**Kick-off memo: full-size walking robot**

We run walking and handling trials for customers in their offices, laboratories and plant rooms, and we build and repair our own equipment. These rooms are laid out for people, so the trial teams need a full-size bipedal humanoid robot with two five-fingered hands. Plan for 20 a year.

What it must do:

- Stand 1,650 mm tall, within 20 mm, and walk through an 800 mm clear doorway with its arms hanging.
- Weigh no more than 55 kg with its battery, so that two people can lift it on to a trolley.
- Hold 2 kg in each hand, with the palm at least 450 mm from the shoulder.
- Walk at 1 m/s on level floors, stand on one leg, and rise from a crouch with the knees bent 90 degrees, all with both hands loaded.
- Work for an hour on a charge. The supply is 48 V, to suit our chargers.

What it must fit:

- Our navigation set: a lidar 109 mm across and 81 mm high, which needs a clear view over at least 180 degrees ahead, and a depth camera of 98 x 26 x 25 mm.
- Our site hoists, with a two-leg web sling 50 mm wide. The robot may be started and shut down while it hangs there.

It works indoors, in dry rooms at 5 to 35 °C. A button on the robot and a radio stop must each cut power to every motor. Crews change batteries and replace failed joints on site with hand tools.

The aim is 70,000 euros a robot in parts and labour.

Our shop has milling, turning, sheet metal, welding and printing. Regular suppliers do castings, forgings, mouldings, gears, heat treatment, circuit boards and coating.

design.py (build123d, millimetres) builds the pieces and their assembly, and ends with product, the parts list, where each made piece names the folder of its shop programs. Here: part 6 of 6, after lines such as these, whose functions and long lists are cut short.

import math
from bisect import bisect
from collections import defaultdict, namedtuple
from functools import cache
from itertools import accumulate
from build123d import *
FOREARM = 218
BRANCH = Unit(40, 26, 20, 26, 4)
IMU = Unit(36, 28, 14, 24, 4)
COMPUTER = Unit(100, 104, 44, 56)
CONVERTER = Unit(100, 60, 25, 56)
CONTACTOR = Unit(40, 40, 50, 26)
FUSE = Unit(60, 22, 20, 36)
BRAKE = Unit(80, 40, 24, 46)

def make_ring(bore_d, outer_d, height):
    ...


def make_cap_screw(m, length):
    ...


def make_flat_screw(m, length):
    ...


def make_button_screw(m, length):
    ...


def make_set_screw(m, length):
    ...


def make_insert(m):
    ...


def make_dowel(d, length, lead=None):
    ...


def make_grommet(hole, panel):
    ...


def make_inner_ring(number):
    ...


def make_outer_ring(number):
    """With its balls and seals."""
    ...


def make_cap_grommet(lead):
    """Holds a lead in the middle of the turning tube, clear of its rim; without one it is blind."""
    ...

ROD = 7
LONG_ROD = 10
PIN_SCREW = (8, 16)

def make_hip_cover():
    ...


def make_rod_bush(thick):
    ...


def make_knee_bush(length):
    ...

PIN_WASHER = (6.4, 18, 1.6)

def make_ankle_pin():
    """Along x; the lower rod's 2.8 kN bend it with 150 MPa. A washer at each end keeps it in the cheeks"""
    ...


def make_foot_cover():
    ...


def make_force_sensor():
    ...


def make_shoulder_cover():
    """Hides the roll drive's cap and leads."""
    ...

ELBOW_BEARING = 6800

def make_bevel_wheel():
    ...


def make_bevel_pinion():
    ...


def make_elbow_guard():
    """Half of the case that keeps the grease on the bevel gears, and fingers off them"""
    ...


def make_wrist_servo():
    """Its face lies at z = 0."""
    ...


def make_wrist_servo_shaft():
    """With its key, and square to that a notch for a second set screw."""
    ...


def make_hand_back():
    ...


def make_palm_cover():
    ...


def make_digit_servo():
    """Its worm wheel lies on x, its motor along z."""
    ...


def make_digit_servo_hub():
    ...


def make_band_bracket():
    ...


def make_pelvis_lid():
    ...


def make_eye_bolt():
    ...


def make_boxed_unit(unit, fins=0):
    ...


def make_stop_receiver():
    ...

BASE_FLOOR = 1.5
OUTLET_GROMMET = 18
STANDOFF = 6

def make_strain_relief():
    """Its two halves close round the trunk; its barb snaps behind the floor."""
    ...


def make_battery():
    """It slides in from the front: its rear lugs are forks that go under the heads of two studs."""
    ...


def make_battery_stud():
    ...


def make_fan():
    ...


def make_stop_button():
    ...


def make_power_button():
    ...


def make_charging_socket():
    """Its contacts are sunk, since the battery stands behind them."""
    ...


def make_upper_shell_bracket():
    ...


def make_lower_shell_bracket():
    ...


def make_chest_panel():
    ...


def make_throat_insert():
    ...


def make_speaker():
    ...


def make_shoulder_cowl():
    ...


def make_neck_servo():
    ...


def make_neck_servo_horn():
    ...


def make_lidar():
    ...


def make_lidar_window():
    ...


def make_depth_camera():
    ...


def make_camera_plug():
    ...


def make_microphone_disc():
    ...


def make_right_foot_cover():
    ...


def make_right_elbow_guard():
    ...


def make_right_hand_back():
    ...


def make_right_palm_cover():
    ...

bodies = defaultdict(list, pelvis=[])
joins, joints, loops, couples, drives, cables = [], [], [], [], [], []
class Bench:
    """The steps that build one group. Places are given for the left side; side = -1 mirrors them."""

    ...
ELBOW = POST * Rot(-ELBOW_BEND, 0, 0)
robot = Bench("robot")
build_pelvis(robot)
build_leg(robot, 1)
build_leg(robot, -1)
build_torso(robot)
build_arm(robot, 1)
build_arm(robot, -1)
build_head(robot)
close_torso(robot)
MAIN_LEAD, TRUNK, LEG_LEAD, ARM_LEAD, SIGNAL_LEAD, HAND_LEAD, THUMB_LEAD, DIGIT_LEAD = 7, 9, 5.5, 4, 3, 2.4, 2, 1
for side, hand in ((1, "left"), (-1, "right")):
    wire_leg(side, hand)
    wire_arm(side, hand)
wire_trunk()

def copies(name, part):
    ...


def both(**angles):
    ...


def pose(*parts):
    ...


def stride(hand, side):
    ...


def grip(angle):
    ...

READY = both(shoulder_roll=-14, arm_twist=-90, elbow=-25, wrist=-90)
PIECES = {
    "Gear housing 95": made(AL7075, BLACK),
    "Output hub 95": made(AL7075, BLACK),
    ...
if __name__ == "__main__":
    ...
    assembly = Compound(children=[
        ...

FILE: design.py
        *copies("Left hand back", make_hand_back()),  # Left hand back
        *copies("Right hand back", make_right_hand_back()),  # Right hand back
        *copies("Left palm cover", make_palm_cover()),  # Left palm cover
        *copies("Right palm cover", make_right_palm_cover()),  # Right palm cover
        *copies("Left foot cover", make_foot_cover()),  # Left foot cover
        *copies("Right foot cover", make_right_foot_cover()),  # Right foot cover
        *copies("Shoulder cowl", make_shoulder_cowl()),  # Shoulder cowl
        *copies("Shoulder cover", make_shoulder_cover()),  # Shoulder cover
        *copies("Hip cover", make_hip_cover()),  # Hip cover
        *copies("Left elbow guard", make_elbow_guard()),  # Left elbow guard
        *copies("Right elbow guard", make_right_elbow_guard()),  # Right elbow guard
        *copies("Pelvis lid", make_pelvis_lid()),  # Pelvis lid
        *copies("Band bracket", make_band_bracket()),  # Band bracket
        *copies("Upper shell bracket", make_upper_shell_bracket()),  # Upper shell bracket
        *copies("Lower shell bracket", make_lower_shell_bracket()),  # Lower shell bracket
        *copies("Throat insert", make_throat_insert()),  # Throat insert
        *copies("Chest panel", make_chest_panel()),  # Chest panel
        *copies("Force sensor", make_force_sensor()),  # Force sensor
        *copies("Rod bush 7", make_rod_bush(ROD)),  # Rod bush 7
        *copies("Rod bush 10", make_rod_bush(LONG_ROD)),  # Rod bush 10
        *copies("Knee bush", make_knee_bush(7)),  # Knee bush
        *copies("Long knee bush", make_knee_bush(10)),  # Long knee bush
        *copies("Bevel wheel", make_bevel_wheel()),  # Bevel wheel
        *copies("Bevel pinion", make_bevel_pinion()),  # Bevel pinion
        *copies("Wrist servo", make_wrist_servo()),  # Wrist servo
        *copies("Wrist servo shaft", make_wrist_servo_shaft()),  # Wrist servo shaft
        *copies("Neck servo", make_neck_servo()),  # Neck servo
        *copies("Neck servo horn", make_neck_servo_horn()),  # Neck servo horn
        *copies("Digit servo", make_digit_servo()),  # Digit servo
        *copies("Digit servo hub", make_digit_servo_hub()),  # Digit servo hub
        *copies("Eye bolt", make_eye_bolt()),  # Eye bolt
        *copies("Branch block", make_boxed_unit(BRANCH)),  # Branch block
        *copies("Inertial sensor", make_boxed_unit(IMU)),  # Inertial sensor
        *copies("Stop receiver", make_stop_receiver()),  # Stop receiver
        *copies("Battery", make_battery()),  # Battery
        *copies("Battery stud", make_battery_stud()),  # Battery stud
        *copies("Motion computer", make_boxed_unit(COMPUTER, 11)),  # Motion computer
        *copies("Vision computer", make_boxed_unit(COMPUTER, 11)),  # Vision computer
        *copies("Converter", make_boxed_unit(CONVERTER, 11)),  # Converter
        *copies("Brake chopper", make_boxed_unit(BRAKE, 9)),  # Brake chopper
        *copies("Fuse holder", make_boxed_unit(FUSE)),  # Fuse holder
        *copies("Contactor", make_boxed_unit(CONTACTOR)),  # Contactor
        *copies("Fan", make_fan()),  # Fan
        *copies("Board spacer", make_ring(3.2, 6, STANDOFF)),  # Board spacer
        *copies("Speaker", make_speaker()),  # Speaker
        *copies("Stop button", make_stop_button()),  # Stop button
        *copies("Power button", make_power_button()),  # Power button
        *copies("Charging socket", make_charging_socket()),  # Charging socket
        *copies("Grommet 10", make_cap_grommet(ARM_LEAD)),  # Grommet 10
        *copies("Blind grommet", make_cap_grommet(0)),  # Blind grommet
        *copies("Grommet 18", make_grommet(18, 6)),  # Grommet 18
        *copies("Outlet grommet", make_grommet(OUTLET_GROMMET, BASE_FLOOR)),  # Outlet grommet
        *copies("Strain relief", make_strain_relief()),  # Strain relief
        *copies("Elbow bearing outer ring", make_outer_ring(ELBOW_BEARING)),  # Elbow bearing outer ring
        *copies("Elbow bearing inner ring", make_inner_ring(ELBOW_BEARING)),  # Elbow bearing inner ring
        *copies("Panel gasket", make_ring(16, 20, 1)),  # Panel gasket
        *copies("Panel nut", make_ring(16, 21, 4)),  # Panel nut
        *copies("Lidar", make_lidar()),  # Lidar
        *copies("Lidar window", make_lidar_window()),  # Lidar window
        *copies("Depth camera", make_depth_camera()),  # Depth camera
        *copies("Camera plug", make_camera_plug()),  # Camera plug
        *copies("Microphone disc", make_microphone_disc()),  # Microphone disc
        *copies("Knurled pin 2x12", make_dowel(2, 12)),  # Knurled pin 2x12
        *copies("Knurled pin 3x16", make_dowel(3, 16)),  # Knurled pin 3x16
        *copies("Knurled pin 3x24", make_dowel(3, 24)),  # Knurled pin 3x24
        *copies("Knee shim", make_ring(20.05, 28, 2)),  # Knee shim
        *copies("Elbow shim", make_ring(10.05, 16, 1)),  # Elbow shim
        *copies("Insert M3", make_insert(3)),  # Insert M3
        *copies("Insert M4", make_insert(4)),  # Insert M4
        *copies("Set screw M4x5", make_set_screw(4, 5)),  # Set screw M4x5
        *copies("Set screw M4x10", make_set_screw(4, 10)),  # Set screw M4x10
        *copies("Bearing 6700 outer ring", make_outer_ring(6700)),  # Bearing 6700 outer ring
        *copies("Bearing 6700 inner ring", make_inner_ring(6700)),  # Bearing 6700 inner ring
        *copies("Bearing 6704 outer ring", make_outer_ring(6704)),  # Bearing 6704 outer ring
        *copies("Bearing 6704 inner ring", make_inner_ring(6704)),  # Bearing 6704 inner ring
        *copies("Bearing 6705 outer ring", make_outer_ring(6705)),  # Bearing 6705 outer ring
        *copies("Bearing 6705 inner ring", make_inner_ring(6705)),  # Bearing 6705 inner ring
        *copies("Bearing 6800 outer ring", make_outer_ring(6800)),  # Bearing 6800 outer ring
        *copies("Bearing 6800 inner ring", make_inner_ring(6800)),  # Bearing 6800 inner ring
        *copies("Bearing 6804 outer ring", make_outer_ring(6804)),  # Bearing 6804 outer ring
        *copies("Bearing 6804 inner ring", make_inner_ring(6804)),  # Bearing 6804 inner ring
        *copies("Button screw M4x10", make_button_screw(4, 10)),  # Button screw M4x10
        *copies("Button screw M5x12", make_button_screw(5, 12)),  # Button screw M5x12
        *copies("Button screw M6x10", make_button_screw(6, 10)),  # Button screw M6x10
        *copies("Cap screw M2x6", make_cap_screw(2, 6)),  # Cap screw M2x6
        *copies("Cap screw M2x10", make_cap_screw(2, 10)),  # Cap screw M2x10
        *copies("Cap screw M2x20", make_cap_screw(2, 20)),  # Cap screw M2x20
        *copies("Cap screw M2.5x8", make_cap_screw(2.5, 8)),  # Cap screw M2.5x8
        *copies("Cap screw M2.5x10", make_cap_screw(2.5, 10)),  # Cap screw M2.5x10
        *copies("Cap screw M2.5x12", make_cap_screw(2.5, 12)),  # Cap screw M2.5x12
        *copies("Cap screw M2.5x25", make_cap_screw(2.5, 25)),  # Cap screw M2.5x25
        *copies("Cap screw M3x6", make_cap_screw(3, 6)),  # Cap screw M3x6
        *copies("Cap screw M3x8", make_cap_screw(3, 8)),  # Cap screw M3x8
        *copies("Cap screw M3x10", make_cap_screw(3, 10)),  # Cap screw M3x10
        *copies("Cap screw M3x12", make_cap_screw(3, 12)),  # Cap screw M3x12
        *copies("Cap screw M3x16", make_cap_screw(3, 16)),  # Cap screw M3x16
        *copies("Cap screw M3x18", make_cap_screw(3, 18)),  # Cap screw M3x18
        *copies("Cap screw M4x8", make_cap_screw(4, 8)),  # Cap screw M4x8
        *copies("Cap screw M4x10", make_cap_screw(4, 10)),  # Cap screw M4x10
        *copies("Cap screw M4x12", make_cap_screw(4, 12)),  # Cap screw M4x12
        *copies("Cap screw M4x14", make_cap_screw(4, 14)),  # Cap screw M4x14
        *copies("Cap screw M4x16", make_cap_screw(4, 16)),  # Cap screw M4x16
        *copies("Cap screw M4x20", make_cap_screw(4, 20)),  # Cap screw M4x20
        *copies("Cap screw M4x35", make_cap_screw(4, 35)),  # Cap screw M4x35
        *copies("Cap screw M4x45", make_cap_screw(4, 45)),  # Cap screw M4x45
        *copies("Cap screw M5x12", make_cap_screw(5, 12)),  # Cap screw M5x12
        *copies("Cap screw M5x14", make_cap_screw(5, 14)),  # Cap screw M5x14
        *copies("Cap screw M5x16", make_cap_screw(5, 16)),  # Cap screw M5x16
        *copies("Cap screw M5x20", make_cap_screw(5, 20)),  # Cap screw M5x20
        *copies("Cap screw M6x12", make_cap_screw(6, 12)),  # Cap screw M6x12
        *copies("Cap screw M6x14", make_cap_screw(6, 14)),  # Cap screw M6x14
        *copies("Cap screw M6x20", make_cap_screw(6, 20)),  # Cap screw M6x20
        *copies("Flat screw M3x8", make_flat_screw(3, 8)),  # Flat screw M3x8
        *copies("Flat screw M3x12", make_flat_screw(3, 12)),  # Flat screw M3x12
        *copies("Flat screw M4x12", make_flat_screw(4, 12)),  # Flat screw M4x12
        *copies("Flat screw M4x16", make_flat_screw(4, 16)),  # Flat screw M4x16
        *copies("Flat screw M5x12", make_flat_screw(5, 12)),  # Flat screw M5x12
        *copies("Flat screw M5x16", make_flat_screw(5, 16)),  # Flat screw M5x16
        *copies("Flat screw M5x20", make_flat_screw(5, 20)),  # Flat screw M5x20
        *copies("Flat screw M6x14", make_flat_screw(6, 14)),  # Flat screw M6x14
        *copies("Flat screw M6x16", make_flat_screw(6, 16)),  # Flat screw M6x16
        *copies("Flat screw M6x30", make_flat_screw(6, 30)),  # Flat screw M6x30
        *copies("Flat screw M8x16", make_flat_screw(*PIN_SCREW)),  # Flat screw M8x16
        *copies("Dowel 2x6", make_dowel(2, 6)),  # Dowel 2x6
        *copies("Dowel 3x8", make_dowel(3, 8)),  # Dowel 3x8
        *copies("Dowel 4x8", make_dowel(4, 8)),  # Dowel 4x8
        *copies("Dowel 5x16", make_dowel(5, 16)),  # Dowel 5x16
        *copies("Hardened pin 3x12", make_dowel(3, 12)),  # Hardened pin 3x12
        *copies("Hardened pin 4x12", make_dowel(4, 12)),  # Hardened pin 4x12
        *copies("Hardened pin 5x14", make_dowel(5, 14)),  # Hardened pin 5x14
        *copies("Hardened pin 4x16", make_dowel(4, 16)),  # Hardened pin 4x16
        *copies("Hardened pin 4x18", make_dowel(4, 18)),  # Hardened pin 4x18
        *copies("Hardened pin 6x28", make_dowel(6, 28)),  # Hardened pin 6x28
        *copies("Ankle pin", make_ankle_pin()),  # Ankle pin
        *copies("Large washer M6", make_ring(*PIN_WASHER)),  # Large washer M6
    ])

    product = {
        "name": "Full-size bipedal humanoid robot",
        "yearly": 20,
        "pieces": {name: piece if "bought" in piece else {"folder": name.lower().replace(" ", "_"), **piece} for name, piece in PIECES.items()},
        "bodies": bodies,
        "joins": joins,
        "joints": joints,
        "loops": loops,
        "couples": couples,
        "drives": drives,
        "tools": [{"on": f"{hand} palm cover-1", "at": Bench("", side).point(ELBOW, (0, -20, -FOREARM - 80)), "payload_kg": 2} for hand, side in (("Left", 1), ("Right", -1))],
        "balances": True,
        # 48 V drive rail: battery (13.5 Ah, 135 A burst), 100 A fuse, two contactors in series, power board; 16 mm2.
        #   Fused there: each leg's trunk 50 A (90 A for 2 s), each arm and hip yaw and the waist 15 A, the neck 5 A.
        #   The brake chopper lies behind the contactors, and takes what the motors give back when the battery is full or cut off.
        #   It has a 15 A fuse of its own, which passes a landing's 250 J and opens on a shorted switch's 34 A, and a thermal fuse on its resistor.
        # The power button switches the battery's protection board on; the charging socket (54.6 V, 5 A) goes to its fused charging port.
        # 12 V rail: 10 A fuse, converter (20 A), power board; it stays on at a stop. It feeds computers, fans, coils and sensors,
        #   and each limb's driver logic through a 2 A fuse of its own. No servo hangs on it.
        # A limb's cable has five cores: 48 V, 0 V, 12 V and a CAN pair from the motion computer.
        #   Leg: the trunk runs through two branch blocks, and no driver board passes on another's current. The hip's block feeds hip roll and pitch,
        #   the thigh's knee and ankle pitch, each by 20 A (26 A at the peak), and ankle roll with the force sensor by 10 A. Hip yaw has a lead of its own.
        #   Arm: from driver board to driver board: shoulder pitch, roll, arm twist, elbow, then to the forearm's servo board.
        #   Each bus has 120 ohm at both ends: hip yaw's terminator plug and force sensor; power board and forearm; neck and inertial sensor.
        # A servo board makes 12 V, 5 A from the drive rail and bridges CAN to the servos' one data wire. In the forearm it feeds the wrist servo and,
        #   by a 2 A fuse, the six digit servos; on the deck the two neck servos. The servos have their own drivers.
        # Each driver board feeds its stator by a flat three-core lead and reads both encoder rings itself.
        # There are no brakes: at a stop the joints give way, so the robot is started and stopped hanging by its lifting loops.
        # Stop: the button's two contacts and the radio receiver's two relays lie in series with the two contactor coils, which cut the drive rail, and so every motor and servo.
        # Vision computer: lidar, depth camera, microphones and speaker, each by its own lead. An Ethernet patch cable joins it to the motion computer.
        "cables": cables,
        "order": robot.steps,
        "show": [
            {"move": pose(READY), "seconds": 1},
            {"move": pose(READY, stride("left", 1)), "seconds": 0.8},
            {"move": pose(READY), "seconds": 0.7},
            {"move": pose(READY, stride("right", -1)), "seconds": 0.8},
            {"move": pose(READY), "seconds": 0.7},
            {"move": pose(READY, both(shoulder_pitch=-40, elbow=-45), grip(40), {"neck pitch": 15}), "seconds": 1},
            {"move": pose(), "seconds": 1.2},
        ],
        "spec": {"grams": 55000, "size": [None, None, 1650], "volts": 48},
    }
